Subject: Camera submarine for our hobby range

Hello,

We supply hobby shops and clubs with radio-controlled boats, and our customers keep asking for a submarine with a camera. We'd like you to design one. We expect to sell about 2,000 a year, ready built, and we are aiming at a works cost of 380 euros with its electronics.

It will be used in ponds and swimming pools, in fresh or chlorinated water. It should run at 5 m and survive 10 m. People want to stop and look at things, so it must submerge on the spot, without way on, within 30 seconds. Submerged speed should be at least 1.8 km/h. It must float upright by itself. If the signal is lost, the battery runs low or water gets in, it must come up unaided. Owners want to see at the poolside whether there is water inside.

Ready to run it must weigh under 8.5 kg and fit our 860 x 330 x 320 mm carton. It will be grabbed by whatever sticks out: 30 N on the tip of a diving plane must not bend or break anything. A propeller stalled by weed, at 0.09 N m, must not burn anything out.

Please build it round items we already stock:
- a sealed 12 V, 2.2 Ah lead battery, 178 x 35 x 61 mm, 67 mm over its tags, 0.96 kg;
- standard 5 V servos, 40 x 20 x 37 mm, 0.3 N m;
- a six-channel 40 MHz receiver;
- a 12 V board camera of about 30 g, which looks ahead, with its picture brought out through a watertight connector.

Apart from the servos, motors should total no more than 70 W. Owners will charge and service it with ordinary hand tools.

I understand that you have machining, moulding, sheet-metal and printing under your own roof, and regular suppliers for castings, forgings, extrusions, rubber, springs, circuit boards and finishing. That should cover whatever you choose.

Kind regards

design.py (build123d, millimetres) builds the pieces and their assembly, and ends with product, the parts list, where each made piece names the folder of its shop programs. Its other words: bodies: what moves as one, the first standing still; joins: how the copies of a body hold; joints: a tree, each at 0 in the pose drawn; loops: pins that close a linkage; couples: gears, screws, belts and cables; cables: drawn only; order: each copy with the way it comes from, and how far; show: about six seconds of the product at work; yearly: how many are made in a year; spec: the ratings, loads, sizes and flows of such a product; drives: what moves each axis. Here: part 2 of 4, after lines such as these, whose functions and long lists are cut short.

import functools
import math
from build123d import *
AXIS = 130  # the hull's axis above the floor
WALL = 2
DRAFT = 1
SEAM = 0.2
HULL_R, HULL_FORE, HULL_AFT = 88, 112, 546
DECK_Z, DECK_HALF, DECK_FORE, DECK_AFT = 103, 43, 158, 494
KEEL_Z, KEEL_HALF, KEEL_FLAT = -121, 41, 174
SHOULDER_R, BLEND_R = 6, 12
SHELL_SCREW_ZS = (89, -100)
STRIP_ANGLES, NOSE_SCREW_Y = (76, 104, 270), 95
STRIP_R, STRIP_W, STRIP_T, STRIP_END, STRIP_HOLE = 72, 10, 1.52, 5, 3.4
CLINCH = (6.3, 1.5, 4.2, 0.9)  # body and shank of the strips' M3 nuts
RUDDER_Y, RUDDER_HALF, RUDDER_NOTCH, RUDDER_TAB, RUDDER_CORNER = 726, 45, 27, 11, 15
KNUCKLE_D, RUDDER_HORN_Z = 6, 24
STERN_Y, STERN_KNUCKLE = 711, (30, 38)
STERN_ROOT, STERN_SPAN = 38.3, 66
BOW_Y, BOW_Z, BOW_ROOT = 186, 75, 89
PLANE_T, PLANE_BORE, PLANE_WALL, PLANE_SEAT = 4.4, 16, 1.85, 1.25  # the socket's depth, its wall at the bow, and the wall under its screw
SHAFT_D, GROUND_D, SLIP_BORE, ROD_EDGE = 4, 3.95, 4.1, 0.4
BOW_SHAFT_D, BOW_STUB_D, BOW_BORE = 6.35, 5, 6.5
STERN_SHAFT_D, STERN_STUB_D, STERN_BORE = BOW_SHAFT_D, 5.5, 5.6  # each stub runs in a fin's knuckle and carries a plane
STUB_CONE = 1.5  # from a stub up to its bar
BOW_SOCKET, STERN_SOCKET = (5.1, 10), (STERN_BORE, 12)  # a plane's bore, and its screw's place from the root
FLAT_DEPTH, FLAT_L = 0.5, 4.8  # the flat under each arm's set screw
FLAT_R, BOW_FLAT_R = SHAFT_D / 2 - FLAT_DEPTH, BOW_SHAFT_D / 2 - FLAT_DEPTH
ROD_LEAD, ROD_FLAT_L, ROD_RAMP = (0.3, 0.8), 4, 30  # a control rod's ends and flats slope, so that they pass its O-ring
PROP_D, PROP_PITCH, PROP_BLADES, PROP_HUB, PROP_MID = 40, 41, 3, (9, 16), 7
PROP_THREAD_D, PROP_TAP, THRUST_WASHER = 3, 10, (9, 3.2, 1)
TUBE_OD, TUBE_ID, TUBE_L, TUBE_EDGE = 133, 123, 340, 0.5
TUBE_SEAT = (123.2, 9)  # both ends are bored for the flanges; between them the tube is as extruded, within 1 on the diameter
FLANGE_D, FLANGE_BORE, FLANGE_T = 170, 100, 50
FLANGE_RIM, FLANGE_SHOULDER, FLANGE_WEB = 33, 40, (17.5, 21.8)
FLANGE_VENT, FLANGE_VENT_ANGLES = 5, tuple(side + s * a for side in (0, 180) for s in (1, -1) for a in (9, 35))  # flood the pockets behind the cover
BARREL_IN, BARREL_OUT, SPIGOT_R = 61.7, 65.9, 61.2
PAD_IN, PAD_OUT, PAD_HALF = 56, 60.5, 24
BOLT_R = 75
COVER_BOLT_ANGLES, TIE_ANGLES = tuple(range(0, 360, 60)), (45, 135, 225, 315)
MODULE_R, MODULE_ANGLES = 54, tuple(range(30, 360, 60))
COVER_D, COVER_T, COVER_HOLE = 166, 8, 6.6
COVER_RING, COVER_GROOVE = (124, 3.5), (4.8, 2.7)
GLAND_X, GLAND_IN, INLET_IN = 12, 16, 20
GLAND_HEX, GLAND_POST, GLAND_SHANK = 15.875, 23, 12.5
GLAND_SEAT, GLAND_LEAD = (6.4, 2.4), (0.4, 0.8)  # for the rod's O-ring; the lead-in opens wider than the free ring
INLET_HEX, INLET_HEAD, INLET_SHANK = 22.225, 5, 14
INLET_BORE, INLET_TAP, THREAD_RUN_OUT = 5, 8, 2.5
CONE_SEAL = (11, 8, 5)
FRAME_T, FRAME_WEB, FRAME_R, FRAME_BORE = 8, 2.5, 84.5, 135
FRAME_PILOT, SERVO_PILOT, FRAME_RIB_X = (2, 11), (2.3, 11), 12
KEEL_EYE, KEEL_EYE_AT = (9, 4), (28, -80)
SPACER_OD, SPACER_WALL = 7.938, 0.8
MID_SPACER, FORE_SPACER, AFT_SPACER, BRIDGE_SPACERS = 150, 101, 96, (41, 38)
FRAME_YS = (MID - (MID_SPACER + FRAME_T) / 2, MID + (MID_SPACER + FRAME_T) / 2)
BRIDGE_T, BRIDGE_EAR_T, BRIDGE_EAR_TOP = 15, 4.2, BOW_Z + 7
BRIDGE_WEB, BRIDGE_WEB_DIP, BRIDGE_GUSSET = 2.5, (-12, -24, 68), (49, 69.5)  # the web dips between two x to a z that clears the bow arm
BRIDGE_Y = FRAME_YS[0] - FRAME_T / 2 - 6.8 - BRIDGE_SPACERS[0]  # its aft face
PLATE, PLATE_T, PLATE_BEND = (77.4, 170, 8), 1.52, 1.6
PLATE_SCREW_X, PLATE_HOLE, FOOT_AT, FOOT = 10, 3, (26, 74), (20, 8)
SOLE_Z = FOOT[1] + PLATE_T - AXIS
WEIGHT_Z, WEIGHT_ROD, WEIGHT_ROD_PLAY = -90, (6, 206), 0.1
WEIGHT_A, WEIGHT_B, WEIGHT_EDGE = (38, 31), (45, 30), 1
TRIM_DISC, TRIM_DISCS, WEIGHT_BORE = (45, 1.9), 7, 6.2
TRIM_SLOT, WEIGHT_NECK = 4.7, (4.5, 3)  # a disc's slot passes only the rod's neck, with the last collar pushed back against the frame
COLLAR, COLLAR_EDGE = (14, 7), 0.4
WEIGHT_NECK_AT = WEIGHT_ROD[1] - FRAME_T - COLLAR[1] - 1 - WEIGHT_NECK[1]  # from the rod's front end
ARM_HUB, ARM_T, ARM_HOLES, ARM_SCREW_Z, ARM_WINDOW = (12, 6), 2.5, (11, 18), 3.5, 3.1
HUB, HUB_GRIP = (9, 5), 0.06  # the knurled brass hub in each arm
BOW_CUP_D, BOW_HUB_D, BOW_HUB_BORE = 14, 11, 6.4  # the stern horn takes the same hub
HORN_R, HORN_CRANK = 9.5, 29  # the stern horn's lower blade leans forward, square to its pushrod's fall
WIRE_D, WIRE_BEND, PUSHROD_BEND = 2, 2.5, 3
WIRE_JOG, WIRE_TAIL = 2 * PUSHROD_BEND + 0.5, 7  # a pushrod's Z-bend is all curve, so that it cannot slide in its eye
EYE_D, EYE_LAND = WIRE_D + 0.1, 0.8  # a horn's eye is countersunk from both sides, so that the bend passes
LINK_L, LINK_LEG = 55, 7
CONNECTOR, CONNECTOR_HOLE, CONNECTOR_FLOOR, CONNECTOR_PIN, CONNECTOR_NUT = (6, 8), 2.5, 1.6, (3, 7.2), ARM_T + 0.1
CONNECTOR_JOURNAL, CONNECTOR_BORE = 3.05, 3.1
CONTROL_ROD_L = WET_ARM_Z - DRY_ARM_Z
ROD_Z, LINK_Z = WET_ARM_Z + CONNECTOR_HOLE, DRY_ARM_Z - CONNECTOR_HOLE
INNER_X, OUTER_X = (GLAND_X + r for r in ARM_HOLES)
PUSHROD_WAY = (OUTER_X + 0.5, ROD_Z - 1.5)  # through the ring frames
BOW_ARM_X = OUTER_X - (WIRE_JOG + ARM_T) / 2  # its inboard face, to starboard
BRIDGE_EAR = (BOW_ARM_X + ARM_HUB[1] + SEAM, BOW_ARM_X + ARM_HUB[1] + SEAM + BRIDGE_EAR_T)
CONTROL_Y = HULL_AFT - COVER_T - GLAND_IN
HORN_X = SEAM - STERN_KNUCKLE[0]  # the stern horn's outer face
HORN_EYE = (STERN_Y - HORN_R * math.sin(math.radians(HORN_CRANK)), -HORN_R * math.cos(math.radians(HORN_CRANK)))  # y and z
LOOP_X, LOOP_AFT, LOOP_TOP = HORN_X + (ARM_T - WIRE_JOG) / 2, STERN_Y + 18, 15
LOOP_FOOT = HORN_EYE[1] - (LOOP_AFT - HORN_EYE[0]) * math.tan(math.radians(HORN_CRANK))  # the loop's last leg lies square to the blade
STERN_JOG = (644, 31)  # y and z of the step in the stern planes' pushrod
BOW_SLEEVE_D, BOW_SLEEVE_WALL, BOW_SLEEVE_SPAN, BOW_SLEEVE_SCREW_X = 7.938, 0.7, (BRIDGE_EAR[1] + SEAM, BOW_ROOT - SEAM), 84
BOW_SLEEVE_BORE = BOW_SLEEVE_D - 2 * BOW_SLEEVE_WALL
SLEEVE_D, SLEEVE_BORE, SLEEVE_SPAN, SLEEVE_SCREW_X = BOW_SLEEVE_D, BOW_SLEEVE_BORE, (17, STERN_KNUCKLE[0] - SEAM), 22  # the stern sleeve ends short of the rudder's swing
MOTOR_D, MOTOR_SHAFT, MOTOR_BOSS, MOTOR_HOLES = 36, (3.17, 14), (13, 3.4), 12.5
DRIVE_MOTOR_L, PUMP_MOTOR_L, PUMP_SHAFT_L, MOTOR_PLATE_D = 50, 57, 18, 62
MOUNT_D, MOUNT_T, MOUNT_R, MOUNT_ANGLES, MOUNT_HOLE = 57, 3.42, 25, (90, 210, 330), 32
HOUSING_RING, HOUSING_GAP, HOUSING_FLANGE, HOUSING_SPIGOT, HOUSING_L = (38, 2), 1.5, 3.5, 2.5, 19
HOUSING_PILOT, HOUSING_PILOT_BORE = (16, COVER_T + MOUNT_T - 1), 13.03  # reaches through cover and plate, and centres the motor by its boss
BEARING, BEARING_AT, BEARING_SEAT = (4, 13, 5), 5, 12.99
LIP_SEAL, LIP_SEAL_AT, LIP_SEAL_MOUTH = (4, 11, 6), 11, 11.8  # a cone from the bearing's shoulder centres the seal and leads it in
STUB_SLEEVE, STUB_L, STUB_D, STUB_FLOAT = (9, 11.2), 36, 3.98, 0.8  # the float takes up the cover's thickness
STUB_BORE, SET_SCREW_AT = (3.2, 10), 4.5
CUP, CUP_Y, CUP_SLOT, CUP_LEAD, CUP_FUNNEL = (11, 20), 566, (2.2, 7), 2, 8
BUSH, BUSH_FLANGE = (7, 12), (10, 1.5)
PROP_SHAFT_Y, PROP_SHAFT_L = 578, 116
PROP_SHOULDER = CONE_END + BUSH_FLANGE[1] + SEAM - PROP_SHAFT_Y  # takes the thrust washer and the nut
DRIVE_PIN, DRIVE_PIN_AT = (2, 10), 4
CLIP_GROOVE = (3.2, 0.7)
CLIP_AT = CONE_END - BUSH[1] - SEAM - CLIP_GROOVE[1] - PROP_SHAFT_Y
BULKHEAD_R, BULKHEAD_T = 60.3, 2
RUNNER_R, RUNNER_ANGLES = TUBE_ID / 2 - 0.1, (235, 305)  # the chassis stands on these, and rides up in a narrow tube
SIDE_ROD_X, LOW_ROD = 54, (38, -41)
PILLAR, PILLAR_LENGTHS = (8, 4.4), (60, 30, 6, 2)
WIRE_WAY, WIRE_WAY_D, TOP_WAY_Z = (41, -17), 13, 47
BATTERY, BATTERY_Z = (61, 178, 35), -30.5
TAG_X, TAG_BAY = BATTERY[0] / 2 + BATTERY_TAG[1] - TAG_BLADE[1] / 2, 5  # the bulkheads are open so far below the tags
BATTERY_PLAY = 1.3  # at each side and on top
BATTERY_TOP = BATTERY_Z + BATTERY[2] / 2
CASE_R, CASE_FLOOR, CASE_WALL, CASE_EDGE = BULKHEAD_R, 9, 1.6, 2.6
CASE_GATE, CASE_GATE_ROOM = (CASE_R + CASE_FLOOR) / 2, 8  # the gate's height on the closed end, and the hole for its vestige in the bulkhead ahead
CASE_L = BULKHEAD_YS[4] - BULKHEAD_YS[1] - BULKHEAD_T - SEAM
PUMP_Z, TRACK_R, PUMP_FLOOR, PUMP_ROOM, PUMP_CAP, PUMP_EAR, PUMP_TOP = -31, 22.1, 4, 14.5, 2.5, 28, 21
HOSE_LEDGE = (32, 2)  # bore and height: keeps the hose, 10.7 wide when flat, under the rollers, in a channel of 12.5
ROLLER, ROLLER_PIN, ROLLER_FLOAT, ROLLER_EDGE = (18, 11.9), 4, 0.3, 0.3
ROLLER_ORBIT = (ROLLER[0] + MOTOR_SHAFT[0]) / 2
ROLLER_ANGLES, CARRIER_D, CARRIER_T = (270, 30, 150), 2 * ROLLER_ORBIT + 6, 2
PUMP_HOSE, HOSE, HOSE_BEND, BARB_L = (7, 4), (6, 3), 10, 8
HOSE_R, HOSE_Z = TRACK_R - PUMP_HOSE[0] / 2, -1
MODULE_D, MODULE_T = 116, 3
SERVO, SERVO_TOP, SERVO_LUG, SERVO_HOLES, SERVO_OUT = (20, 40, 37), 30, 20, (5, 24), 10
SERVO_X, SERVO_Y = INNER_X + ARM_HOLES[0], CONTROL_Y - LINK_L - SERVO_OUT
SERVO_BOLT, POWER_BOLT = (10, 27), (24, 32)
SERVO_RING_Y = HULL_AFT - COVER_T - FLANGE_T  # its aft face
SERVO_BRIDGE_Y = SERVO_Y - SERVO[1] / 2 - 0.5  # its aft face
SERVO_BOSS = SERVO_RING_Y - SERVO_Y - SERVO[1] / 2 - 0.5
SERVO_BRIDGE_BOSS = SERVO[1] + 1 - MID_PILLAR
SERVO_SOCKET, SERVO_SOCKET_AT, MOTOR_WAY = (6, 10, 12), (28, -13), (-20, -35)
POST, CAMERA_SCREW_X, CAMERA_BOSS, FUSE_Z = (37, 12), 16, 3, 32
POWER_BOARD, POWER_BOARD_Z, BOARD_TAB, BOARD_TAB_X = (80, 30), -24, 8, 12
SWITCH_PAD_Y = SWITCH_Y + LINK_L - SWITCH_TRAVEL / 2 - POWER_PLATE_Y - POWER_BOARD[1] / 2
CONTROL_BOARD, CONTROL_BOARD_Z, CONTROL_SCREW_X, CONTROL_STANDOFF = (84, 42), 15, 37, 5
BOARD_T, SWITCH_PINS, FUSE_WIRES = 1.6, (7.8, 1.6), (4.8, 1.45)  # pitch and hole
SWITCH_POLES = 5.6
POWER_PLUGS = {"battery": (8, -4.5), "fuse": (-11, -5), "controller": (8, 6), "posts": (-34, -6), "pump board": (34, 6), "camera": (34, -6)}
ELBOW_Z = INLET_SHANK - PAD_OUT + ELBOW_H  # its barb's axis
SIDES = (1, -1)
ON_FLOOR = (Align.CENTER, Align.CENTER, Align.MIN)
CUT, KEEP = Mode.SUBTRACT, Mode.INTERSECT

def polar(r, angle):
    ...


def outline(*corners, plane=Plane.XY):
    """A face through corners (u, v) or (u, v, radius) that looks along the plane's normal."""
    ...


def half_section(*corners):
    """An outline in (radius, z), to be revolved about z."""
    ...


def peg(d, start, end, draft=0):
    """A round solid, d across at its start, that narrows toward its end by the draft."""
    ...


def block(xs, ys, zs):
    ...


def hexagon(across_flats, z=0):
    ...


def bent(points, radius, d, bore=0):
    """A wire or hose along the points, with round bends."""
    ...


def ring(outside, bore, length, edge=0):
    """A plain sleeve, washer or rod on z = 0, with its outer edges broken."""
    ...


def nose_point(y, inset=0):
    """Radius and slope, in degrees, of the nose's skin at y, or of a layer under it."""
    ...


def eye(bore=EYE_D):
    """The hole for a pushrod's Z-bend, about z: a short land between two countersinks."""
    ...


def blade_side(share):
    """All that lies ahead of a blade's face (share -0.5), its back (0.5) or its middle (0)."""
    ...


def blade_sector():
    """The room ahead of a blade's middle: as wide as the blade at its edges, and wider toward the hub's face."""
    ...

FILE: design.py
def make_propeller(drilled=True):
    d, length = PROP_HUB
    with BuildPart() as blade:
        with BuildSketch(Plane.XY.offset(-2)):
            with Locations((PROP_D / 2 - 8.6, 0)):
                Ellipse(8.6, 7.5)
        extrude(amount=length + 4)
        add(blade_side(0.5), mode=KEEP)
        add(blade_side(-0.5), mode=CUT)
    with BuildPart() as root:  # ahead of a blade the hub has its draft the other way
        add(peg(d, (0, 0, 0), (0, 0, length), -DRAFT))
        add(blade_sector(), mode=KEEP)
    with BuildPart() as propeller:
        revolve(half_section((0, 0), (d / 2, 0), (d / 2 - 0.25, length - 2.5, 2), (1.5, length), (0, length)), Axis.Z)
        with PolarLocations(0, PROP_BLADES, 60):
            add([blade.part, root.part])
        add(peg(PROP_THREAD_D - 0.5, (0, 0, 0), (0, 0, PROP_TAP + 2.5), 0 if drilled else 0.5), mode=CUT)
        if drilled:
            add(peg(PROP_THREAD_D, (0, 0, 0), (0, 0, PROP_TAP)), mode=CUT)
    return propeller.part


# ---- Pressure hull
def make_tube():
    with BuildPart() as tube:
        add(ring(TUBE_OD, TUBE_ID, TUBE_L))
        add([peg(TUBE_SEAT[0], (0, 0, end), (0, 0, end + way * TUBE_SEAT[1])) for end, way in ((0, 1), (TUBE_L, -1))], mode=CUT)
        rims = tube.edges().filter_by(GeomType.CIRCLE).group_by(Axis.Z)
        chamfer(rims[0] + rims[-1], TUBE_EDGE)
    return tube.part


def flange_holes(side):
    """(x, z, hole, seat's diameter, seat's depth) of the two glands at +y, or of the one large fitting at -y."""
    return [(s * GLAND_X, GLAND_IN, 10.2, 13.8, 1.15) for s in SIDES] if side > 0 else [(0, INLET_IN, 16.2, 21.2, 1.5)]


def flange_pocket(side):
    """The pocket in the rim that a flange's fittings stand in, with their holes and O-ring seats."""
    floor = Plane((0, side * PAD_OUT, 0), (side, 0, 0), (0, -side, 0))
    with BuildPart() as pocket:
        extrude(outline((-PAD_HALF + 0.6, 4.5, 3), (PAD_HALF - 0.6, 4.5, 3), (PAD_HALF - 0.6, FLANGE_SHOULDER - 4.5, 3), (-PAD_HALF + 0.6, FLANGE_SHOULDER - 4.5, 3), plane=floor), -30, taper=-DRAFT)
        for x, z, hole, seat, sunk in flange_holes(side):
            add([peg(hole + 0.2, (x, side * PAD_OUT, z), (x, side * (PAD_IN - 1), z), DRAFT), peg(seat, (x, side * PAD_OUT, z), (x, side * (PAD_OUT - sunk), z))])
    return pocket.part


def flange_notch(side):
    return extrude(outline((-PAD_HALF, side * 50), (PAD_HALF, side * 50), (PAD_HALF + 1, side * 110), (-PAD_HALF - 1, side * 110)), FLANGE_SHOULDER)


def make_flange():
    """z runs from the cover's face toward the tube. The rim is cored out from both sides of a web."""
    low, high = FLANGE_WEB
    outer, parting = FLANGE_D / 2, sum(FLANGE_WEB) / 2
    with BuildPart() as rim:
        revolve(half_section((64, low), (outer - 3.4, low), (outer - 3.1, 0), (outer - 0.3, 0), (outer, parting), (outer - 0.2, FLANGE_RIM), (outer - 3.1, FLANGE_RIM), (outer - 3.4, high), (64, high)), Axis.Z)
        for height in (-parting, FLANGE_RIM - parting):
            with BuildSketch(Plane.XY.offset(parting)):
                with PolarLocations(BOLT_R, 6):
                    Circle(7.4)
                    Rectangle(19, 2.8)
                with PolarLocations(BOLT_R, 4, TIE_ANGLES[0]):
                    Circle(9.6 if height < 0 else 7.4)
                with GridLocations(2 * PAD_HALF + 2, 142, 2, 2):
                    Rectangle(6, 24)
                Circle(outer - 1.5, mode=KEEP)
                Circle(63.5, mode=CUT)
            extrude(amount=height, taper=DRAFT * 0.6)
        add([flange_notch(side) for side in SIDES], mode=CUT)
    with BuildPart() as bore:
        revolve(half_section((0, 0), (BARREL_IN, 0), (BARREL_IN - 0.35, FLANGE_SHOULDER - 4), (SPIGOT_R - 3.9, FLANGE_SHOULDER - 4), (SPIGOT_R - 4, FLANGE_T - 4), (FLANGE_BORE / 2, FLANGE_T - 4), (FLANGE_BORE / 2 - 0.05, FLANGE_T), (0, FLANGE_T)), Axis.Z)
        extrude(outline((-PAD_IN - 0.15, 0), (PAD_IN + 0.15, 0), (PAD_IN - 0.35, FLANGE_T), (-PAD_IN + 0.35, FLANGE_T), plane=Plane.YZ), 70, both=True, mode=KEEP)
        add([peg(7, (*polar(MODULE_R, a), FLANGE_T - 3), (*polar(MODULE_R, a), FLANGE_T - 11), DRAFT) for a in MODULE_ANGLES], mode=CUT)
    with BuildPart() as flange:
        revolve(half_section((0, 0), (BARREL_OUT, 0), (BARREL_OUT + 0.2, parting), (BARREL_OUT, FLANGE_SHOULDER), (SPIGOT_R, FLANGE_SHOULDER), (SPIGOT_R - 0.1, FLANGE_T - 1), (SPIGOT_R - 1, FLANGE_T), (0, FLANGE_T)), Axis.Z)
        add(rim.part)
        add([bore.part, *(flange_pocket(side) for side in SIDES)], mode=CUT)
        with PolarLocations(BOLT_R, 6):
            add(revolve(half_section((0, 0), (CONE_SEAL[0] / 2 - 0.1, 0), (CONE_SEAL[1] / 2 - 0.1, CONE_SEAL[2] - 0.6), (3.65, high), (0, high)), Axis.Z, mode=Mode.PRIVATE), mode=CUT)
            add(extrude(hexagon(10.1, high), FLANGE_RIM - high, taper=-0.6, mode=Mode.PRIVATE), mode=CUT)
        with PolarLocations(BOLT_R, 4, TIE_ANGLES[0]):
            add([peg(15, (0, 0, 0), (0, 0, low), 0.6), peg(6.4, (0, 0, low), (0, 0, high), -DRAFT), peg(8.8, (0, 0, high), (0, 0, FLANGE_RIM), -DRAFT)], mode=CUT)
        add([peg(FLANGE_VENT, (*polar(BOLT_R, a), low), (*polar(BOLT_R, a), high), -DRAFT) for a in FLANGE_VENT_ANGLES], mode=CUT)
        add([peg(2.4, (*polar(MODULE_R, a), FLANGE_T), (*polar(MODULE_R, a), FLANGE_T - 11), 0.5) for a in MODULE_ANGLES], mode=CUT)
    return flange.part


def cover(holes):
    """A clear end plate; z = 0 is its outer face, and the O-ring's groove is in the other."""
    width, depth = COVER_GROOVE
    with BuildPart() as plate:
        with BuildSketch():
            Circle(COVER_D / 2)
            with PolarLocations(BOLT_R, 6):
                Circle(COVER_HOLE / 2, mode=CUT)
            for d, r, angles in holes:
                with Locations(*(polar(r, a) for a in angles)):
                    Circle(d / 2, mode=CUT)
        extrude(amount=COVER_T)
        with BuildSketch(Plane.XY.offset(COVER_T)):
            Circle(COVER_RING[0] / 2 + width)
            Circle(COVER_RING[0] / 2, mode=CUT)
        extrude(amount=-depth, mode=CUT)
    return plate.part


def make_front_cover():
    return cover([(3, STRIP_R, [-a for a in STRIP_ANGLES])])


def make_rear_cover():
    return cover([(3, BOLT_R, TIE_ANGLES), (3.2, MOUNT_R, MOUNT_ANGLES), (MOUNT_HOLE, 0, [0])])


def make_bolt_cone():
    wide, narrow, length = CONE_SEAL
    with BuildPart() as cone:
        revolve(half_section((3, 0), (wide / 2, 0), (narrow / 2, length - 0.4), (3, length - 0.4)), Axis.Z)
    return cone.part


def hex_head(across_flats, height):
    """A hexagon on z = 0 whose corners are turned off at the top."""
    with BuildPart() as head:
        extrude(hexagon(across_flats), height)
        revolve(half_section((0, 0), (across_flats, 0), (across_flats, height - across_flats / 2 - 0.3), (across_flats / 2 - 0.3, height), (0, height)), Axis.Z, mode=KEEP)
    return head.part


GLAND_PROFILE = ((4.3, -GLAND_SHANK), (5, -GLAND_SHANK + 0.7), (5, 0)), ((6.5, 5), (4.5, GLAND_POST))
GLAND_FLOOR = GLAND_POST - GLAND_SEAT[1]
GLAND_BORE = ((GLAND_SEAT[0] / 2 + GLAND_LEAD[0], GLAND_POST), (GLAND_SEAT[0] / 2, GLAND_POST - GLAND_LEAD[1]), (GLAND_SEAT[0] / 2, GLAND_FLOOR))


def make_sealing_bolt():
    shank, post = GLAND_PROFILE
    with BuildPart() as bolt:
        revolve(half_section((0, -GLAND_SHANK), *shank, *post, (0, GLAND_POST)), Axis.Z)
        add(hex_head(GLAND_HEX, post[0][1]))
        add(peg(SHAFT_D, (0, 0, -GLAND_SHANK), (0, 0, GLAND_POST)), mode=CUT)
        revolve(half_section((0, GLAND_POST), *GLAND_BORE, (0, GLAND_FLOOR)), Axis.Z, mode=CUT)
    return bolt.part


INLET_PROFILE = ((7, -INLET_SHANK), (8, 1 - INLET_SHANK), (8, 0))


def make_water_inlet():
    with BuildPart() as inlet:
        revolve(half_section((0, -INLET_SHANK), *INLET_PROFILE, (0, 0)), Axis.Z)
        add(hex_head(INLET_HEX, INLET_HEAD))
        add([peg(INLET_BORE, (0, 0, -INLET_SHANK), (0, 0, INLET_HEAD)), peg(6, (0, 0, -INLET_SHANK), (0, 0, INLET_TAP - INLET_SHANK))], mode=CUT)
    return inlet.part


def strip_leg():
    """The outer face of a strip's leg, in (radius, z): its heel, its screw, and the ways along it and into it."""
    r, slope = nose_point(NOSE_SCREW_Y)
    along, inward = Vector(polar(1, slope + 90)), Vector(polar(1, slope + 180))
    screw = Vector(r, HULL_FORE - COVER_T - NOSE_SCREW_Y) + inward * (WALL + 0.1)
    return screw - along * (screw.Y / along.Y), screw, along, inward


def make_nose_strip():
    """z = 0 lies on the front cover, x is the distance from the axis and the leg points forward."""
    heel, hole, along, inward = strip_leg()
    tip = hole + along * STRIP_END
    knee = heel + inward * STRIP_T + along * (STRIP_T * (1 - inward.Y) / along.Y)
    with BuildPart() as strip:
        extrude(outline((STRIP_R - STRIP_END, 0), (heel.X, 0, 2 * STRIP_T), (tip.X, tip.Y), tuple(tip + inward * STRIP_T)[:2], (knee.X, STRIP_T, STRIP_T), (STRIP_R - STRIP_END, STRIP_T), plane=Plane.XZ), STRIP_W / 2, both=True)
        add(peg(STRIP_HOLE, (STRIP_R, 0, 0), (STRIP_R, 0, STRIP_T)), mode=CUT)
        add(peg(CLINCH[2], (hole.X, 0, hole.Y), ((hole + inward * STRIP_T).X, 0, (hole + inward * STRIP_T).Y)), mode=CUT)
    return strip.part


# ---- Outer frame
def make_ring_frame(drilled=True):
    """Seen from the bow, with its flat side on z = 0."""
    deck, keel, sole = DECK_HALF - WALL - 0.02, KEEL_HALF - WALL - 0.02, PLATE[0] / 2 - PLATE_T - 0.3
    with BuildSketch() as edge:
        Circle(FRAME_R)
        Rectangle(2 * FRAME_R - 5, 200, mode=KEEP)
        add(outline((-deck, 0), (deck, 0), (deck, DECK_Z - 3.2, 7), (-deck, DECK_Z - 3.2, 7)))
        foot = ((keel, 0), (keel, SOLE_Z + PLATE[2] + 3), (sole, SOLE_Z + PLATE[2]), (sole, SOLE_Z, 2.5))
        add(outline(*foot, *((-c[0], *c[1:]) for c in foot[::-1])))
        fillet(edge.vertices().filter_by(lambda v: 70 < abs(v.Y) < 80), BLEND_R + 1)
    with BuildSketch() as pocket:
        add(edge.sketch)
        offset(amount=-FRAME_WEB, kind=Kind.INTERSECTION)
        Circle(FRAME_BORE / 2 + FRAME_WEB, mode=CUT)
        with PolarLocations(BOLT_R, 4, TIE_ANGLES[0]):
            Circle(8, mode=CUT)
        Rectangle(200, FRAME_WEB, mode=CUT)
        with Locations((FRAME_RIB_X, 0), (-FRAME_RIB_X, 0)):
            Rectangle(FRAME_WEB - 0.5, DECK_Z, align=(Align.CENTER, Align.MIN), mode=CUT)
        Rectangle(FRAME_WEB - 0.5, AXIS, align=(Align.CENTER, Align.MAX), mode=CUT)
        for s in SIDES:
            with Locations((s * KEEL_EYE_AT[0], KEEL_EYE_AT[1])):
                Circle(KEEL_EYE[0] / 2, mode=CUT)
                Rectangle(keel - KEEL_EYE_AT[0] + 5, FRAME_WEB - 0.5, align=(Align.MIN if s > 0 else Align.MAX, Align.CENTER), mode=CUT)
        with Locations((0, WEIGHT_Z), *((s * PUSHROD_WAY[0], PUSHROD_WAY[1]) for s in SIDES)):
            Circle(7.2, mode=CUT)
        for half, z in zip((deck, keel), SHELL_SCREW_ZS):
            with Locations((half, z), (-half, z)):
                Rectangle(18, 5.4, mode=CUT)
        with Locations((PLATE_SCREW_X, SOLE_Z), (-PLATE_SCREW_X, SOLE_Z)):
            Rectangle(5.4, 20, mode=CUT)
    with BuildPart() as frame:
        extrude(edge.sketch, FRAME_T, taper=DRAFT)
        extrude([Pos(Z=FRAME_T) * f for f in pocket.faces() if f.area > 30], FRAME_WEB - FRAME_T, taper=DRAFT, mode=CUT)
        holes = [(FRAME_BORE, 0, 0), (6.2, 0, WEIGHT_Z), *((6.2, *polar(BOLT_R, a)) for a in TIE_ANGLES), *((10.4, s * PUSHROD_WAY[0], PUSHROD_WAY[1]) for s in SIDES)]
        holes += [(KEEL_EYE[1], s * KEEL_EYE_AT[0], KEEL_EYE_AT[1]) for s in SIDES]
        add([peg(d, (x, y, 0), (x, y, FRAME_T), -DRAFT) for d, x, y in holes], mode=CUT)
        if drilled:
            add([peg(FRAME_PILOT[0], start, Vector(start) + Vector(way) * FRAME_PILOT[1]) for start, way in frame_pilots()], mode=CUT)
    return frame.part


def frame_pilots():
    """Mouth and direction of the holes for the shells' and the bottom plate's screws."""
    sides = [((s * (half - WALL), z, FRAME_T / 2), (-s, 0, 0)) for s in SIDES for half, z in zip((DECK_HALF, KEEL_HALF), SHELL_SCREW_ZS)]
    return sides + [((s * PLATE_SCREW_X, SOLE_Z, FRAME_T / 2), (0, 1, 0)) for s in SIDES]


def make_bow_bracket(drilled=True):
    """A bridge over the tube between the upper tie rods, with two ears for the bow planes' shaft."""
    inner, outer = BRIDGE_EAR
    with BuildPart() as bracket:
        with BuildSketch() as section:
            Circle(TUBE_OD / 2 + 5)
            add(outline((0, 0), polar(120, TIE_ANGLES[0]), (0, 120), polar(120, TIE_ANGLES[1])), mode=KEEP)
            with Locations(*(polar(BOLT_R, a) for a in TIE_ANGLES[:2])):
                Circle(6.4)
            for s in SIDES:
                add(outline((s * inner, 60), (s * outer, 58), (s * outer, BRIDGE_EAR_TOP, 1.5), (s * inner, BRIDGE_EAR_TOP, 1.5)))
            Circle(TUBE_OD / 2 + 1, mode=CUT)
            fillet(section.vertices().filter_by(lambda v: abs(math.hypot(v.X, v.Y) - TUBE_OD / 2 - 5) < 0.01), 1.5)
        extrude(amount=BRIDGE_T, taper=0.6)
        with BuildSketch():  # a web between the ears, and a gusset outside each
            (start, end, low), (toe, high) = BRIDGE_WEB_DIP, BRIDGE_GUSSET
            top, ear = BRIDGE_EAR_TOP - 2, (inner + outer) / 2
            add(outline((toe, 50), (toe, 57), (ear, high), (ear, top), (start, top, 3), (end, low, 3), (-ear, low), (-ear, high), (-toe, 57), (-toe, 50)))
            Circle(TUBE_OD / 2 + 3, mode=CUT)
        extrude(amount=BRIDGE_WEB, taper=0.6)
        add([peg(6.2, (*polar(BOLT_R, a), 0), (*polar(BOLT_R, a), BRIDGE_T), -0.6) for a in TIE_ANGLES[:2]], mode=CUT)
        if drilled:
            add(peg(BOW_BORE, (-50, BOW_Z, BRIDGE_Y - BOW_Y), (50, BOW_Z, BRIDGE_Y - BOW_Y)), mode=CUT)
    return bracket.part


def spacer_tube(length):
    return ring(SPACER_OD, SPACER_OD - 2 * SPACER_WALL, length)


def make_middle_spacer():
    return spacer_tube(MID_SPACER)


def make_front_spacer():
    return spacer_tube(FORE_SPACER)


def make_rear_spacer():
    return spacer_tube(AFT_SPACER)


def make_long_bow_spacer():
    return spacer_tube(BRIDGE_SPACERS[0])


def make_short_bow_spacer():
    return spacer_tube(BRIDGE_SPACERS[1])


def make_bottom_plate():
    half, high = PLATE[0] / 2, PLATE[2]
    side = ((half, 0, PLATE_BEND + PLATE_T), (half, high), (half - PLATE_T, high), (half - PLATE_T, PLATE_T, PLATE_BEND))
    with BuildPart() as plate:
        extrude(outline(*side, *((-c[0], *c[1:]) for c in side[::-1]), plane=Plane.XZ), PLATE[1] / 2, both=True)
        with GridLocations(2 * PLATE_SCREW_X, FRAME_YS[1] - FRAME_YS[0], 2, 2):
            Cylinder(PLATE_HOLE / 2, PLATE_T, align=ON_FLOOR, mode=CUT)
    return plate.part


def make_weight_rod():
    with BuildPart() as rod:
        add(ring(WEIGHT_ROD[0] - WEIGHT_ROD_PLAY, 0, WEIGHT_ROD[1], ROD_EDGE))
        add(Pos(Z=WEIGHT_NECK_AT) * ring(WEIGHT_ROD[0], *WEIGHT_NECK), mode=CUT)
    return rod.part


def make_weight_a():
    return ring(WEIGHT_A[0], WEIGHT_BORE, WEIGHT_A[1], WEIGHT_EDGE)


def make_weight_b():
    return ring(WEIGHT_B[0], WEIGHT_BORE, WEIGHT_B[1], WEIGHT_EDGE)


def make_trim_disc():
    d, thickness = TRIM_DISC
    with BuildPart() as plate:
        with BuildSketch():
            Circle(d / 2)
            Circle(WEIGHT_BORE / 2, mode=CUT)
            Rectangle(d, TRIM_SLOT, align=(Align.MIN, Align.CENTER), mode=CUT)
        extrude(amount=thickness)
    return plate.part


def make_weight_collar():
    d, length = COLLAR
    with BuildPart() as collar:
        add(ring(d, WEIGHT_ROD[0], length, COLLAR_EDGE))
        add(peg(4, (0, 0, length / 2), (d, 0, length / 2)), mode=CUT)
    return collar.part


# ---- Linkages
def arm(blades, holes, drilled, cup=ARM_HUB[0], hub=HUB[0], shaft=SHAFT_D):
    """Blades (reach, angle) on z = 0, and a cup for the brass hub, whose set screw passes through its wall and keys it."""
    high = ARM_HUB[1]
    with BuildPart() as part:
        add(peg(cup, (0, 0, 0), (0, 0, high), DRAFT))
        for reach, angle in blades:
            extrude(Rot(0, 0, angle) * outline((0, -4), (reach + 3.2, -3, 2.8), (reach + 3.2, 3, 2.8), (0, 4)), ARM_T)
        add([peg(hub, (0, 0, high - HUB[1]), (0, 0, high)), peg(shaft + 0.4, (0, 0, 0), (0, 0, high)), *holes], mode=CUT)
        if drilled:
            add(peg(ARM_WINDOW, (0, -cup, ARM_SCREW_Z), (0, cup, ARM_SCREW_Z)), mode=CUT)
    return part.part


def eyes(blades, drilled):
    return [Pos(*polar(*blade), ARM_T / 2) * eye(EYE_D if drilled else EYE_D - 0.3) for blade in blades]


LONG_BLADE, STERN_BLADES = [(ARM_HOLES[1], 0)], [(ARM_HOLES[0], 180), (HORN_R, -HORN_CRANK)]


def make_control_arm(drilled=True):
    return arm(LONG_BLADE, [peg(CONNECTOR_BORE, (x, 0, 0), (x, 0, ARM_T)) for x in ARM_HOLES if drilled], drilled)


def make_bow_arm(drilled=True):
    return arm(LONG_BLADE, eyes(LONG_BLADE, drilled), drilled, BOW_CUP_D, BOW_HUB_D, BOW_SHAFT_D)


def make_stern_horn(drilled=True):
    return arm(STERN_BLADES, eyes(STERN_BLADES, drilled), drilled, BOW_CUP_D, BOW_HUB_D, STERN_SHAFT_D)


def hub_profile(d):
    foot = ARM_HUB[1] - HUB[1]
    return (d / 2 - 0.3, foot), ((d + HUB_GRIP) / 2, foot + 0.6), ((d + HUB_GRIP) / 2, ARM_HUB[1])


def brass_hub(d, bore):
    """Drawn where it sits in its arm, with the set screw's thread along +y. Its outside is knurled."""
    with BuildPart() as hub:
        revolve(half_section((bore / 2, ARM_HUB[1] - HUB[1]), *hub_profile(d), (bore / 2, ARM_HUB[1])), Axis.Z)
        add(peg(3, (0, 0, ARM_SCREW_Z), (0, d, ARM_SCREW_Z)), mode=CUT)
    return hub.part


def make_arm_hub():
    return brass_hub(HUB[0], SLIP_BORE)


def make_bow_hub():
    return brass_hub(BOW_HUB_D, BOW_HUB_BORE)


def flat(r, z, length=FLAT_L, ramp=90):
    """What is milled from the +y side of a shaft along z, for a set screw; its ends rise at the angle ramp."""
    half, run = length / 2, 1 / math.tan(math.radians(ramp))
    return extrude(outline((r, z - half), (r + 1, z - half - run), (r + 1, z + half + run), (r, z + half), plane=Plane.YZ), SHAFT_D, both=True, mode=Mode.PRIVATE)


ROD_FLATS, BOW_FLAT, STERN_FLAT = (ARM_SCREW_Z, CONTROL_ROD_L - ARM_SCREW_Z), BOW_ARM_X + ARM_SCREW_Z, -HORN_X - ARM_SCREW_Z


def make_control_rod():
    """Its two flats lie in line, and clock the wet arm to the dry one."""
    r, (edge, lead) = GROUND_D / 2, ROD_LEAD
    with BuildPart() as rod:
        revolve(half_section((0, 0), (r - edge, 0), (r, lead), (r, CONTROL_ROD_L - lead), (r - edge, CONTROL_ROD_L), (0, CONTROL_ROD_L)), Axis.Z)
        add([flat(FLAT_R, z, ROD_FLAT_L, ROD_RAMP) for z in ROD_FLATS], mode=CUT)
    return rod.part


CONNECTOR_STUD = ((CONNECTOR_PIN[0] / 2 - 0.4, -CONNECTOR_PIN[1]), (CONNECTOR_PIN[0] / 2, 0.4 - CONNECTOR_PIN[1]), (CONNECTOR_PIN[0] / 2, -ARM_T),
                  (CONNECTOR_JOURNAL / 2, 0.2 - ARM_T), (CONNECTOR_JOURNAL / 2, 0))


def make_rod_connector():
    d, high = CONNECTOR
    with BuildPart() as connector:
        revolve(half_section((0, -CONNECTOR_PIN[1]), *CONNECTOR_STUD, (d / 2, 0), (d / 2, high - 0.4), (d / 2 - 0.4, high), (0, high)), Axis.Z)
        add([peg(WIRE_D + 0.1, (0, -d, CONNECTOR_HOLE), (0, d, CONNECTOR_HOLE)), peg(3, (0, 0, CONNECTOR_HOLE), (0, 0, high)), peg(2.5, (0, 0, CONNECTOR_FLOOR), (0, 0, high))], mode=CUT)
    return connector.part


# Each wire's corners, from the centre of its rod connector's hole. The pushrods are spring-hard and yield above 1400 MPa;
# against blocked planes the servo's peak bends the stern rod's loop to 1150 at most, and it springs back.
LINK_PATH = [(0, 5, 0), (0, -LINK_L, 0), (0, -LINK_L, -LINK_LEG)]

RUDDER_PATH = [Vector(p) - (INNER_X, CONTROL_Y, ROD_Z) for p in (
    (INNER_X, CONTROL_Y - 5, ROD_Z), (INNER_X, HULL_AFT + 2, ROD_Z), (ARM_HOLES[0], 662, RUDDER_HORN_Z + WIRE_JOG / 2), (ARM_HOLES[0], RUDDER_Y, RUDDER_HORN_Z + WIRE_JOG / 2),
    (ARM_HOLES[0], RUDDER_Y, RUDDER_HORN_Z - WIRE_JOG / 2), (ARM_HOLES[0], RUDDER_Y + WIRE_TAIL, RUDDER_HORN_Z - WIRE_JOG / 2))]
STERN_PATH = [Vector(p) - (-INNER_X, CONTROL_Y, ROD_Z) for p in (
    (-INNER_X, CONTROL_Y - 5, ROD_Z), (-INNER_X, HULL_AFT + 4, ROD_Z), (-INNER_X, *STERN_JOG), (LOOP_X, *STERN_JOG),
    (LOOP_X, 668, LOOP_TOP), (LOOP_X, LOOP_AFT, LOOP_TOP), (LOOP_X, LOOP_AFT, LOOP_FOOT),
    (LOOP_X, *HORN_EYE), (LOOP_X + WIRE_JOG, *HORN_EYE), (LOOP_X + WIRE_JOG, HORN_EYE[0], HORN_EYE[1] - WIRE_TAIL))]
STERN_RADII = [5, PUSHROD_BEND, PUSHROD_BEND, 5, 13, 11, PUSHROD_BEND, PUSHROD_BEND]
BOW_PATH = [Vector(p) - (-OUTER_X, CONTROL_Y, ROD_Z) for p in (
    (-OUTER_X, CONTROL_Y + 5, ROD_Z), (-OUTER_X, BOW_Y, ROD_Z), (WIRE_JOG - OUTER_X, BOW_Y, ROD_Z), (WIRE_JOG - OUTER_X, BOW_Y - WIRE_TAIL, ROD_Z))]


def make_link():
    return bent(LINK_PATH, WIRE_BEND, WIRE_D)


def make_rudder_pushrod():
    return bent(RUDDER_PATH, PUSHROD_BEND, WIRE_D)


def make_stern_pushrod():
    return bent(STERN_PATH, STERN_RADII, WIRE_D)


def make_bow_pushrod():
    return bent(BOW_PATH, PUSHROD_BEND, WIRE_D)


def shaft_end(root):
    return root + PLANE_BORE - 0.5


def cross_holes(*zs):
    """M2 holes along x through a shaft, at each z on both sides of its middle."""
    return [peg(2, (-SHAFT_D, 0, s * z), (SHAFT_D, 0, s * z)) for z in zs for s in SIDES]


BOW_END, BOW_SHOULDER = shaft_end(BOW_ROOT), BOW_ROOT - SEAM
BOW_STUB = ((BOW_STUB_D / 2 - ROD_EDGE, BOW_END), (BOW_STUB_D / 2, BOW_END - ROD_EDGE), (BOW_STUB_D / 2, BOW_SHOULDER), (BOW_SHAFT_D / 2, BOW_SHOULDER - STUB_CONE))
STERN_END, STERN_SHOULDER = shaft_end(STERN_ROOT), STERN_KNUCKLE[0] - SEAM
STERN_STUB = ((STERN_STUB_D / 2 - ROD_EDGE, STERN_END), (STERN_STUB_D / 2, STERN_END - ROD_EDGE), (STERN_STUB_D / 2, STERN_SHOULDER), (STERN_SHAFT_D / 2, STERN_SHOULDER - STUB_CONE))


def make_bow_shaft():
    """Along z from the middle of the boat. A cone runs from each plane's stub up to the bar."""
    with BuildPart() as shaft:
        revolve(half_section((0, BOW_END), *BOW_STUB, *((r, -z) for r, z in BOW_STUB[::-1]), (0, -BOW_END)), Axis.Z)
        add([flat(BOW_FLAT_R, BOW_FLAT), *cross_holes(BOW_SLEEVE_SCREW_X, BOW_ROOT + BOW_SOCKET[1])], mode=CUT)
    return shaft.part


def make_stern_shaft():
    """Along z from the middle of the boat. Each plane's screw crosses its stub near the end, deep in the socket; the sleeve's screw is tapped along y."""
    with BuildPart() as shaft:
        revolve(half_section((0, STERN_END), *STERN_STUB, *((r, -z) for r, z in STERN_STUB[::-1]), (0, -STERN_END)), Axis.Z)
        add([flat(BOW_FLAT_R, STERN_FLAT), *cross_holes(STERN_ROOT + STERN_SOCKET[1])], mode=CUT)
        add(peg(2, (0, -STERN_SHAFT_D, -SLEEVE_SCREW_X), (0, STERN_SHAFT_D, -SLEEVE_SCREW_X)), mode=CUT)
    return shaft.part


def sleeve(d, bore, span, screw):
    """A tube on a cross shaft, which keeps it in place; its screw lies along y."""
    start, end = span
    with BuildPart() as part:
        add(Pos(Z=start) * ring(d, bore, end - start))
        add(peg(2.2, (0, -d, screw), (0, d, screw)), mode=CUT)
    return part.part


def make_stern_sleeve():
    return sleeve(SLEEVE_D, SLEEVE_BORE, SLEEVE_SPAN, SLEEVE_SCREW_X)


def make_bow_sleeve():
    return sleeve(BOW_SLEEVE_D, BOW_SLEEVE_BORE, BOW_SLEEVE_SPAN, BOW_SLEEVE_SCREW_X)


# ---- Propeller line; z points aft in each piece
def motor_plate_holes():
    screws = [*(polar(MOUNT_R, -a) for a in MOUNT_ANGLES), *((s * MOTOR_HOLES, 0) for s in SIDES)]
    return [*((x, y, 3.4) for x, y in screws), (0, 0, HOUSING_PILOT[0] + 0.6)]


def make_motor_plate():
    with BuildPart() as plate:
        with BuildSketch():
            Circle(MOTOR_PLATE_D / 2)
            add([disc(d, x, y) for x, y, d in motor_plate_holes()], mode=CUT)
        extrude(amount=MOUNT_T)
    return plate.part


HOUSING_FACE = ((HOUSING_PILOT[0] / 2 - 0.5, -HOUSING_PILOT[1]), (HOUSING_PILOT[0] / 2, 0.5 - HOUSING_PILOT[1]), (HOUSING_PILOT[0] / 2, -HOUSING_SPIGOT),
                (MOUNT_HOLE / 2 - 0.55, -HOUSING_SPIGOT), (MOUNT_HOLE / 2 - 0.05, 0.5 - HOUSING_SPIGOT), (MOUNT_HOLE / 2 - 0.05, 0), (HOUSING_RING[0] / 2, 0), (HOUSING_RING[0] / 2, HOUSING_GAP),
                (MOUNT_D / 2, HOUSING_GAP), (MOUNT_D / 2, HOUSING_GAP + HOUSING_FLANGE))
HOUSING_NOSE = ((10, HOUSING_GAP + HOUSING_FLANGE), (10, HOUSING_L - 1), (9, HOUSING_L))
HOUSING_BORE = ((HOUSING_PILOT_BORE / 2 + 0.4, -HOUSING_PILOT[1]), (HOUSING_PILOT_BORE / 2, 0.4 - HOUSING_PILOT[1]), (HOUSING_PILOT_BORE / 2, BEARING_AT - 0.5),
                (BEARING_SEAT / 2, BEARING_AT), (BEARING_SEAT / 2, BEARING_AT + BEARING[2]), (LIP_SEAL_MOUTH / 2, BEARING_AT + BEARING[2]), (LIP_SEAL[1] / 2, LIP_SEAL_AT),
                (LIP_SEAL[1] / 2, LIP_SEAL_AT + LIP_SEAL[2]), (3, LIP_SEAL_AT + LIP_SEAL[2]), (3, HOUSING_L))


def make_seal_housing():
    with BuildPart() as housing:
        revolve(half_section(*HOUSING_FACE, *HOUSING_NOSE, *HOUSING_BORE[::-1]), Axis.Z)
        with Locations(*(polar(MOUNT_R, -a) for a in MOUNT_ANGLES)):
            Cylinder(1.6, 20, mode=CUT)
    return housing.part


STUB_PROFILE = ((STUB_D / 2 - 0.3, STUB_L), (STUB_D / 2, STUB_L - 0.8), (STUB_D / 2, STUB_SLEEVE[1]), (3.2, STUB_SLEEVE[1]), (STUB_SLEEVE[0] / 2, STUB_SLEEVE[1] - 1.3), (STUB_SLEEVE[0] / 2, 0))


def make_motor_shaft():
    with BuildPart() as stub:
        revolve(half_section((0, STUB_L), *STUB_PROFILE, (0, 0)), Axis.Z)
        add([peg(STUB_BORE[0], (0, 0, 0), (0, 0, STUB_BORE[1])), peg(3, (0, 6, SET_SCREW_AT), (0, -6, SET_SCREW_AT))], mode=CUT)
    return stub.part


def make_drive_cup():
    d, length = CUP
    with BuildPart() as cup:
        add(ring(d, SLIP_BORE, length, COLLAR_EDGE))
        add([block((-d, d), (-CUP_SLOT[0] / 2, CUP_SLOT[0] / 2), (length - CUP_SLOT[1], length)), peg(3, (0, 0, SET_SCREW_AT), (0, -d, SET_SCREW_AT))], mode=CUT)
        mouth = CUP_SLOT[0] / 2 + CUP_LEAD  # a vee leads the pin into the slot, and a funnel the shaft into the bore
        extrude(outline((-mouth, length), (0, length - mouth), (mouth, length), plane=Plane.YZ), d, both=True, mode=CUT)
        revolve(half_section((0, length), (0, length - CUP_FUNNEL / 2), (CUP_FUNNEL / 2, length)), Axis.Z, mode=CUT)
    return cup.part


PROP_SHAFT_END = ((PROP_THREAD_D / 2 - 0.4, PROP_SHAFT_L), (PROP_THREAD_D / 2, PROP_SHAFT_L - 0.4), (PROP_THREAD_D / 2, PROP_SHOULDER))


def make_propeller_shaft():
    with BuildPart() as shaft:
        revolve(half_section((0, PROP_SHAFT_L), *PROP_SHAFT_END, (GROUND_D / 2, PROP_SHOULDER), (GROUND_D / 2, 0.5), (GROUND_D / 2 - 0.5, 0), (0, 0)), Axis.Z)
        add([Pos(Z=CLIP_AT) * ring(6, *CLIP_GROOVE), peg(DRIVE_PIN[0], (-3, 0, DRIVE_PIN_AT), (3, 0, DRIVE_PIN_AT))], mode=CUT)
    return shaft.part


BUSH_PROFILE = ((BUSH[0] / 2 - 0.4, -BUSH[1]), (BUSH[0] / 2 + 0.04, 1 - BUSH[1]), (BUSH[0] / 2 + 0.04, 0), (BUSH_FLANGE[0] / 2, 0), (BUSH_FLANGE[0] / 2, BUSH_FLANGE[1]))


def make_tail_bush():
    """Its seat is knurled, to hold in the wet plastic."""
    with BuildPart() as bush:
        revolve(half_section((SHAFT_D / 2, -BUSH[1]), *BUSH_PROFILE, (SHAFT_D / 2, BUSH_FLANGE[1])), Axis.Z)
    return bush.part


# ---- Chassis; each plate is seen from the bow, with its aft face on z = 0
def bulkhead(zone, holes):
    """The part of a disc that lies in zone, with the rods' holes and the faces of holes cut from it."""
    with BuildPart() as plate:
        with BuildSketch():
            Circle(BULKHEAD_R)
            with Locations(*(polar(RUNNER_R - 4, a) for a in RUNNER_ANGLES)):
                Circle(4)
            if zone:
                add(outline(*zone, *((-c[0], *c[1:]) for c in zone[::-1])), mode=KEEP)
            for s in SIDES:
                with Locations((s * SIDE_ROD_X, 0), (s * LOW_ROD[0], LOW_ROD[1])):
                    Circle(2.1, mode=CUT)
                with Locations((s * WIRE_WAY[0], WIRE_WAY[1])):
                    Circle(WIRE_WAY_D / 2, mode=CUT)
            add(holes, mode=CUT)
        extrude(amount=BULKHEAD_T)
    return plate.part


def battery_window():
    """Room for a battery at the top of its tolerance, and a bay up to the port wire way that its receptacles and leads slide through."""
    half, floor, top = BATTERY[0] / 2 + BATTERY_PLAY, BATTERY_Z - BATTERY[2] / 2, BATTERY_TOP + BATTERY_PLAY
    side, sill = WIRE_WAY[0], BATTERY_Z - TAG_BAY
    return outline((-half, floor), (half, floor), (half, sill), (side, sill, 2), (side, top), (-half, top))


def disc(d, x=0, y=0):
    return Face(Wire.make_circle(d / 2, Plane((x, y, 0))))


LOWER_HALF = ((70, -70), (70, CASE_FLOOR - 0.25))


def make_board_bulkhead():
    with BuildPart() as plate:
        add(bulkhead(None, [battery_window(), disc(WIRE_WAY_D, 0, TOP_WAY_Z)]))
        for s in SIDES:
            add(peg(6, (s * CONTROL_SCREW_X, CONTROL_BOARD_Z, BULKHEAD_T), (s * CONTROL_SCREW_X, CONTROL_BOARD_Z, BULKHEAD_T + CONTROL_STANDOFF), DRAFT))
            add(peg(2.3, (s * CONTROL_SCREW_X, CONTROL_BOARD_Z, 0), (s * CONTROL_SCREW_X, CONTROL_BOARD_Z, BULKHEAD_T + CONTROL_STANDOFF), -0.5), mode=CUT)
    return plate.part


def make_receiver_bulkhead():
    return bulkhead(None, [battery_window(), disc(CASE_GATE_ROOM, 0, CASE_GATE), *(disc(11, x, -3) for x in (-20, 0, 20))])


def make_battery_bulkhead():
    return bulkhead(LOWER_HALF, [battery_window(), outline((-26, -8, 3), (26, -8, 3), (26, 4, 3), (-26, 4, 3))])


def make_stop_bulkhead():
    return bulkhead(LOWER_HALF, [disc(24, 0, PUMP_Z), disc(11, 0, HOSE_Z), disc(11, HOSE_R, HOSE_Z)])


def make_bag_bulkhead():
    return bulkhead(((70, 70), (70, -6), (SIDE_ROD_X - 6, -6), (SIDE_ROD_X - 6, 5, 2)), [disc(14, 0, 44)])


def make_pump_bulkhead():
    notch = ((70, -70), (70, 6), (SIDE_ROD_X - 6, 6), (SIDE_ROD_X - 6, -8, 1))
    with BuildPart() as plate:
        add(bulkhead(notch, [disc(MOTOR_D + 0.6, 0, PUMP_Z), *(disc(3.2, s * PUMP_EAR, PUMP_Z) for s in SIDES)]))
        with BuildSketch():  # a claw for each leg of the hose, which its barb cannot follow through
            for s in SIDES:
                add(outline((s * (HOSE_R - 7), -9), (s * (HOSE_R + 2.8), -9), (s * (HOSE_R + 2.8), HOSE_Z + 6, 1), (s * (HOSE_R - 7), HOSE_Z + 6, 4)))
                add(disc(PUMP_HOSE[0] + 0.1, s * HOSE_R, HOSE_Z), mode=CUT)
        extrude(amount=BULKHEAD_T)
    return plate.part


def make_pillar_60():
    return ring(*PILLAR, PILLAR_LENGTHS[0])


def make_pillar_30():
    return ring(*PILLAR, PILLAR_LENGTHS[1])


def make_pillar_6():
    return ring(*PILLAR, PILLAR_LENGTHS[2])


def make_pillar_2():
    return ring(*PILLAR, PILLAR_LENGTHS[3])


def case_form(inset, start=0):
    """The bag's case as a solid along z, from its open aft end to its closed front."""
    with BuildPart() as form:
        with BuildSketch(Plane.XY.offset(start)) as section:
            Circle(CASE_R - inset)
            split(bisect_by=Plane.ZX.offset(CASE_FLOOR - 0.5 + inset))
            fillet(section.vertices(), 5 - inset)
        extrude(amount=CASE_L - inset - start, taper=0.55)
        fillet(form.faces().sort_by(Axis.Z)[-1].edges(), CASE_EDGE - inset)
    return form.part


def case_slot():
    return extrude(outline((-HOSE_R - 6, -1), (-HOSE_R + 6, -1), (-HOSE_R + 5, 15, 4), (-HOSE_R - 5, 15, 4), plane=Plane.XZ), 14, both=True, mode=Mode.PRIVATE)


def make_bag_case():
    with BuildPart() as case:
        add(case_form(0))
        add([case_form(CASE_WALL), case_slot()], mode=CUT)
    return case.part


def pump_form(out, top=PUMP_TOP):
    """The pump's outline, grown by out from its hose track."""
    with BuildSketch() as form:
        Circle(TRACK_R + out)
        Rectangle(2 * (TRACK_R + out), top, align=(Align.CENTER, Align.MIN))
    return form.sketch


def pump_ears():
    with BuildSketch() as ears:
        add(pump_form(2.8))
        SlotCenterToCenter(2 * PUMP_EAR, 7)
    return ears.sketch


def pump_coring():
    """The hollow behind the hose's ledge."""
    with BuildPart() as coring:
        with BuildSketch():
            add(pump_form(0, PUMP_TOP + 4))
            Circle(MOTOR_D / 2, mode=CUT)
        extrude(amount=PUMP_FLOOR + HOSE_LEDGE[1] - 2.8, taper=DRAFT)
    return coring.part


def make_pump_body():
    """z points aft from the motor's face and y is up; the hose leaves at the top."""
    with BuildPart() as body:
        extrude(pump_ears(), PUMP_FLOOR + PUMP_ROOM, taper=0.6)
        extrude(Pos(Z=PUMP_FLOOR + HOSE_LEDGE[1]) * pump_form(0, 30), PUMP_ROOM, taper=-0.5, mode=CUT)
        add([peg(HOSE_LEDGE[0], (0, 0, PUMP_FLOOR), (0, 0, PUMP_FLOOR + HOSE_LEDGE[1]), -DRAFT), pump_coring()], mode=CUT)
        add(peg(MOTOR_BOSS[0] + 0.1, (0, 0, 0), (0, 0, PUMP_FLOOR), -DRAFT), mode=CUT)
        for s in SIDES:
            add([peg(3.2, (s * PUMP_EAR, 0, 0), (s * PUMP_EAR, 0, PUMP_FLOOR + PUMP_ROOM), -0.5), peg(3.2, (0, s * MOTOR_HOLES, 0), (0, s * MOTOR_HOLES, PUMP_FLOOR)),
                 peg(6.2, (0, s * MOTOR_HOLES, PUMP_FLOOR - 2.5), (0, s * MOTOR_HOLES, PUMP_FLOOR))], mode=CUT)
    return body.part


def make_pump_cap():
    with BuildPart() as cap:
        extrude(pump_ears(), PUMP_CAP)
        add([peg(3.2, (s * PUMP_EAR, 0, 0), (s * PUMP_EAR, 0, PUMP_CAP)) for s in SIDES], mode=CUT)
    return cap.part


def make_roller_carrier():
    with BuildPart() as carrier:
        add(ring(CARRIER_D, MOTOR_SHAFT[0] + 0.2, CARRIER_T))
        add([peg(ROLLER_PIN - ROLLER_FLOAT, (*polar(ROLLER_ORBIT, a), CARRIER_T), (*polar(ROLLER_ORBIT, a), PUMP_ROOM - 0.3), 0.5) for a in ROLLER_ANGLES])
    return carrier.part


def make_pump_roller():
    """Turned, so that its face runs true on the motor's shaft."""
    return ring(ROLLER[0], ROLLER_PIN, ROLLER[1], ROLLER_EDGE)


def module_plate(windows):
    """The plate that closes a flange's bore, notched for the chassis' rods."""
    with BuildPart() as plate:
        with BuildSketch():
            Circle(MODULE_D / 2)
            with GridLocations(MODULE_D, 0, 2, 1):
                SlotOverall(20, 11, mode=CUT)
            with Locations(*(polar(MODULE_R, a) for a in MODULE_ANGLES)):
                Circle(1.6, mode=CUT)
            add(windows, mode=CUT)
        extrude(amount=MODULE_T)
    return plate.part


def window(xs, ys, r=0):
    return outline(*((x, y, r) if r else (x, y) for x, y in ((xs[0], ys[0]), (xs[1], ys[0]), (xs[1], ys[1]), (xs[0], ys[1]))))


def servo_pilots(face_y, end):
    """Mouths of the holes for the servos' screws, in a plate whose aft face is at face_y."""
    return [(s * SERVO_X + t * SERVO_HOLES[0], SERVO_LUG, face_y - SERVO_Y - end * SERVO_HOLES[1]) for s in SIDES for t in SIDES]


def servo_posts():
    """The ribs on a plate's front face that the servos' lugs stand on."""
    xs = [s * SERVO_X + t * SERVO_HOLES[0] for s in SIDES for t in SIDES]
    return [Pos(Z=MODULE_T) * window((x - 2.8, x + 2.8), (SERVO_LUG - 8.5, SERVO_LUG)) for x in xs]


def make_servo_ring(drilled=True):
    with BuildPart() as plate:
        ways = [disc(WIRE_WAY_D, *centre) for centre in (*((s * WIRE_WAY[0], WIRE_WAY[1]) for s in SIDES), MOTOR_WAY, (0, ELBOW_Z))]
        wide, high = SERVO_SOCKET[0] / 2 + 0.1, SERVO_SOCKET[1] / 2 + 0.1
        sockets = [Pos(s * SERVO_SOCKET_AT[0], SERVO_SOCKET_AT[1]) * window((-wide, wide), (-high, high)) for s in SIDES]
        add(module_plate([disc(MOTOR_D + 8), window((-29, 29), (35, 45), 4), *ways, *sockets]))
        extrude(servo_posts(), SERVO_BOSS - MODULE_T, taper=0.6)
        for s in SIDES:
            add(peg(8, (s * SERVO_BOLT[0], SERVO_BOLT[1], MODULE_T), (s * SERVO_BOLT[0], SERVO_BOLT[1], SERVO_BOSS), DRAFT))
            add(peg(4.2, (s * SERVO_BOLT[0], SERVO_BOLT[1], 0), (s * SERVO_BOLT[0], SERVO_BOLT[1], SERVO_BOSS), -0.5), mode=CUT)
        if drilled:
            add([peg(SERVO_PILOT[0], p, Vector(p) - (0, SERVO_PILOT[1], 0)) for p in servo_pilots(SERVO_RING_Y, 1)], mode=CUT)
    return plate.part


def make_servo_bridge(drilled=True):
    side = ((SERVO_X + 10, SERVO_LUG - 9.5, 2), (SERVO_X + 10, SERVO_LUG), (SERVO_X - 12, SERVO_LUG), (SERVO_BOLT[0] + 6, SERVO_BOLT[1] + 6, 3))
    with BuildPart() as plate:
        extrude(outline(*side, *((-c[0], *c[1:]) for c in side[::-1])), MODULE_T)
        extrude(servo_posts(), 4.5, taper=0.6)
        for s in SIDES:
            add(peg(8, (s * SERVO_BOLT[0], SERVO_BOLT[1], 0), (s * SERVO_BOLT[0], SERVO_BOLT[1], -SERVO_BRIDGE_BOSS), DRAFT))
            add(peg(4.2, (s * SERVO_BOLT[0], SERVO_BOLT[1], MODULE_T), (s * SERVO_BOLT[0], SERVO_BOLT[1], -SERVO_BRIDGE_BOSS), -0.5), mode=CUT)
        if drilled:
            add([peg(SERVO_PILOT[0], p, Vector(p) - (0, SERVO_PILOT[1], 0)) for p in servo_pilots(SERVO_BRIDGE_Y, -1)], mode=CUT)
    return plate.part


def power_holes():
    """The holes that both plates of the power module share: the board's slots and the two bolts."""
    half = BOARD_TAB / 2 + 0.1
    slots = [window((s * BOARD_TAB_X - half, s * BOARD_TAB_X + half), (POWER_BOARD_Z - 0.1, POWER_BOARD_Z + BOARD_T + 0.1)) for s in SIDES]
    return slots + [disc(4.2, s * POWER_BOLT[0], POWER_BOLT[1]) for s in SIDES]


def make_power_plate():
    windows = [window((-29, 29), (-45.5, -35), 4), window((-20, 20), (-19, -13), 2), window((-10.1, 10.1), (FUSE_Z - 5.1, FUSE_Z + 5.1))]  # links, camera lead, fuse
    with BuildPart() as plate:
        add(module_plate([*power_holes(), *windows, *(disc(4.2, s * POST[0], POST[1]) for s in SIDES)]))
        for x in (s * CAMERA_SCREW_X for s in SIDES):
            add(peg(6.4, (x, 0, MODULE_T), (x, 0, MODULE_T + CAMERA_BOSS), DRAFT))
            add(peg(2.3, (x, 0, 0), (x, 0, MODULE_T + CAMERA_BOSS), -0.5), mode=CUT)
    return plate.part


def make_switch_plate():
    side = ((POWER_BOARD[0] / 2, -31, 3), (POWER_BOARD[0] / 2 + 4, 8, 8), (POWER_BOLT[0] + 6, POWER_BOLT[1] + 7, 5))
    with BuildPart() as plate:
        with BuildSketch():
            add(outline(*side, *((-c[0], *c[1:]) for c in side[::-1])))
            add([*power_holes(), window((-35, 35), (-12, 14), 5)], mode=CUT)
        extrude(amount=MODULE_T)
    return plate.part


def make_power_board(drilled=True):
    """x is across the boat and y along it; a pair of tabs at each edge sits in the plates' slots."""
    with BuildPart() as board:
        with BuildSketch():
            Rectangle(POWER_BOARD[0], POWER_BOARD[1] - SEAM)
            with GridLocations(2 * BOARD_TAB_X, 0, 2, 1):
                Rectangle(BOARD_TAB, POWER_BOARD[1] + 2 * MODULE_T)
            with Locations(*((s * BOARD_TAB_X, 0) for s in SIDES)), GridLocations(BOARD_TAB, POWER_BOARD[1] - SEAM, 2, 2):
                Circle(0.8, mode=CUT)  # reliefs for the router
            if drilled:
                add([disc(SWITCH_PINS[1], s * INNER_X + u * SWITCH_POLES / 2, SWITCH_PAD_Y + t * SWITCH_PINS[0] / 2) for s in SIDES for t in SIDES for u in SIDES], mode=CUT)
                add([disc(FUSE_WIRES[1], POWER_PLUGS["fuse"][0] + s * FUSE_WIRES[0] / 2, POWER_PLUGS["fuse"][1]) for s in SIDES], mode=CUT)
        extrude(amount=BOARD_T)
    return board.part


def make_control_board():
    with BuildPart() as board:
        with BuildSketch():
            RectangleRounded(*CONTROL_BOARD, 2)
            with GridLocations(2 * CONTROL_SCREW_X, 0, 2, 1):
                Circle(1.6, mode=CUT)
        extrude(amount=BOARD_T)
    return board.part


# ---- Standard parts
NUTS = {2: (4, 1.6), 3: (5.5, 2.4), 4: (7, 3.2), 6: (10, 5.2)}  # ISO 4032
THIN_NUTS = {10: (16, 5), 16: (24, 8)}  # ISO 4035
LOCK_NUT_H = {2: 2.2, 3: 4, 6: 7}  # ISO 10511
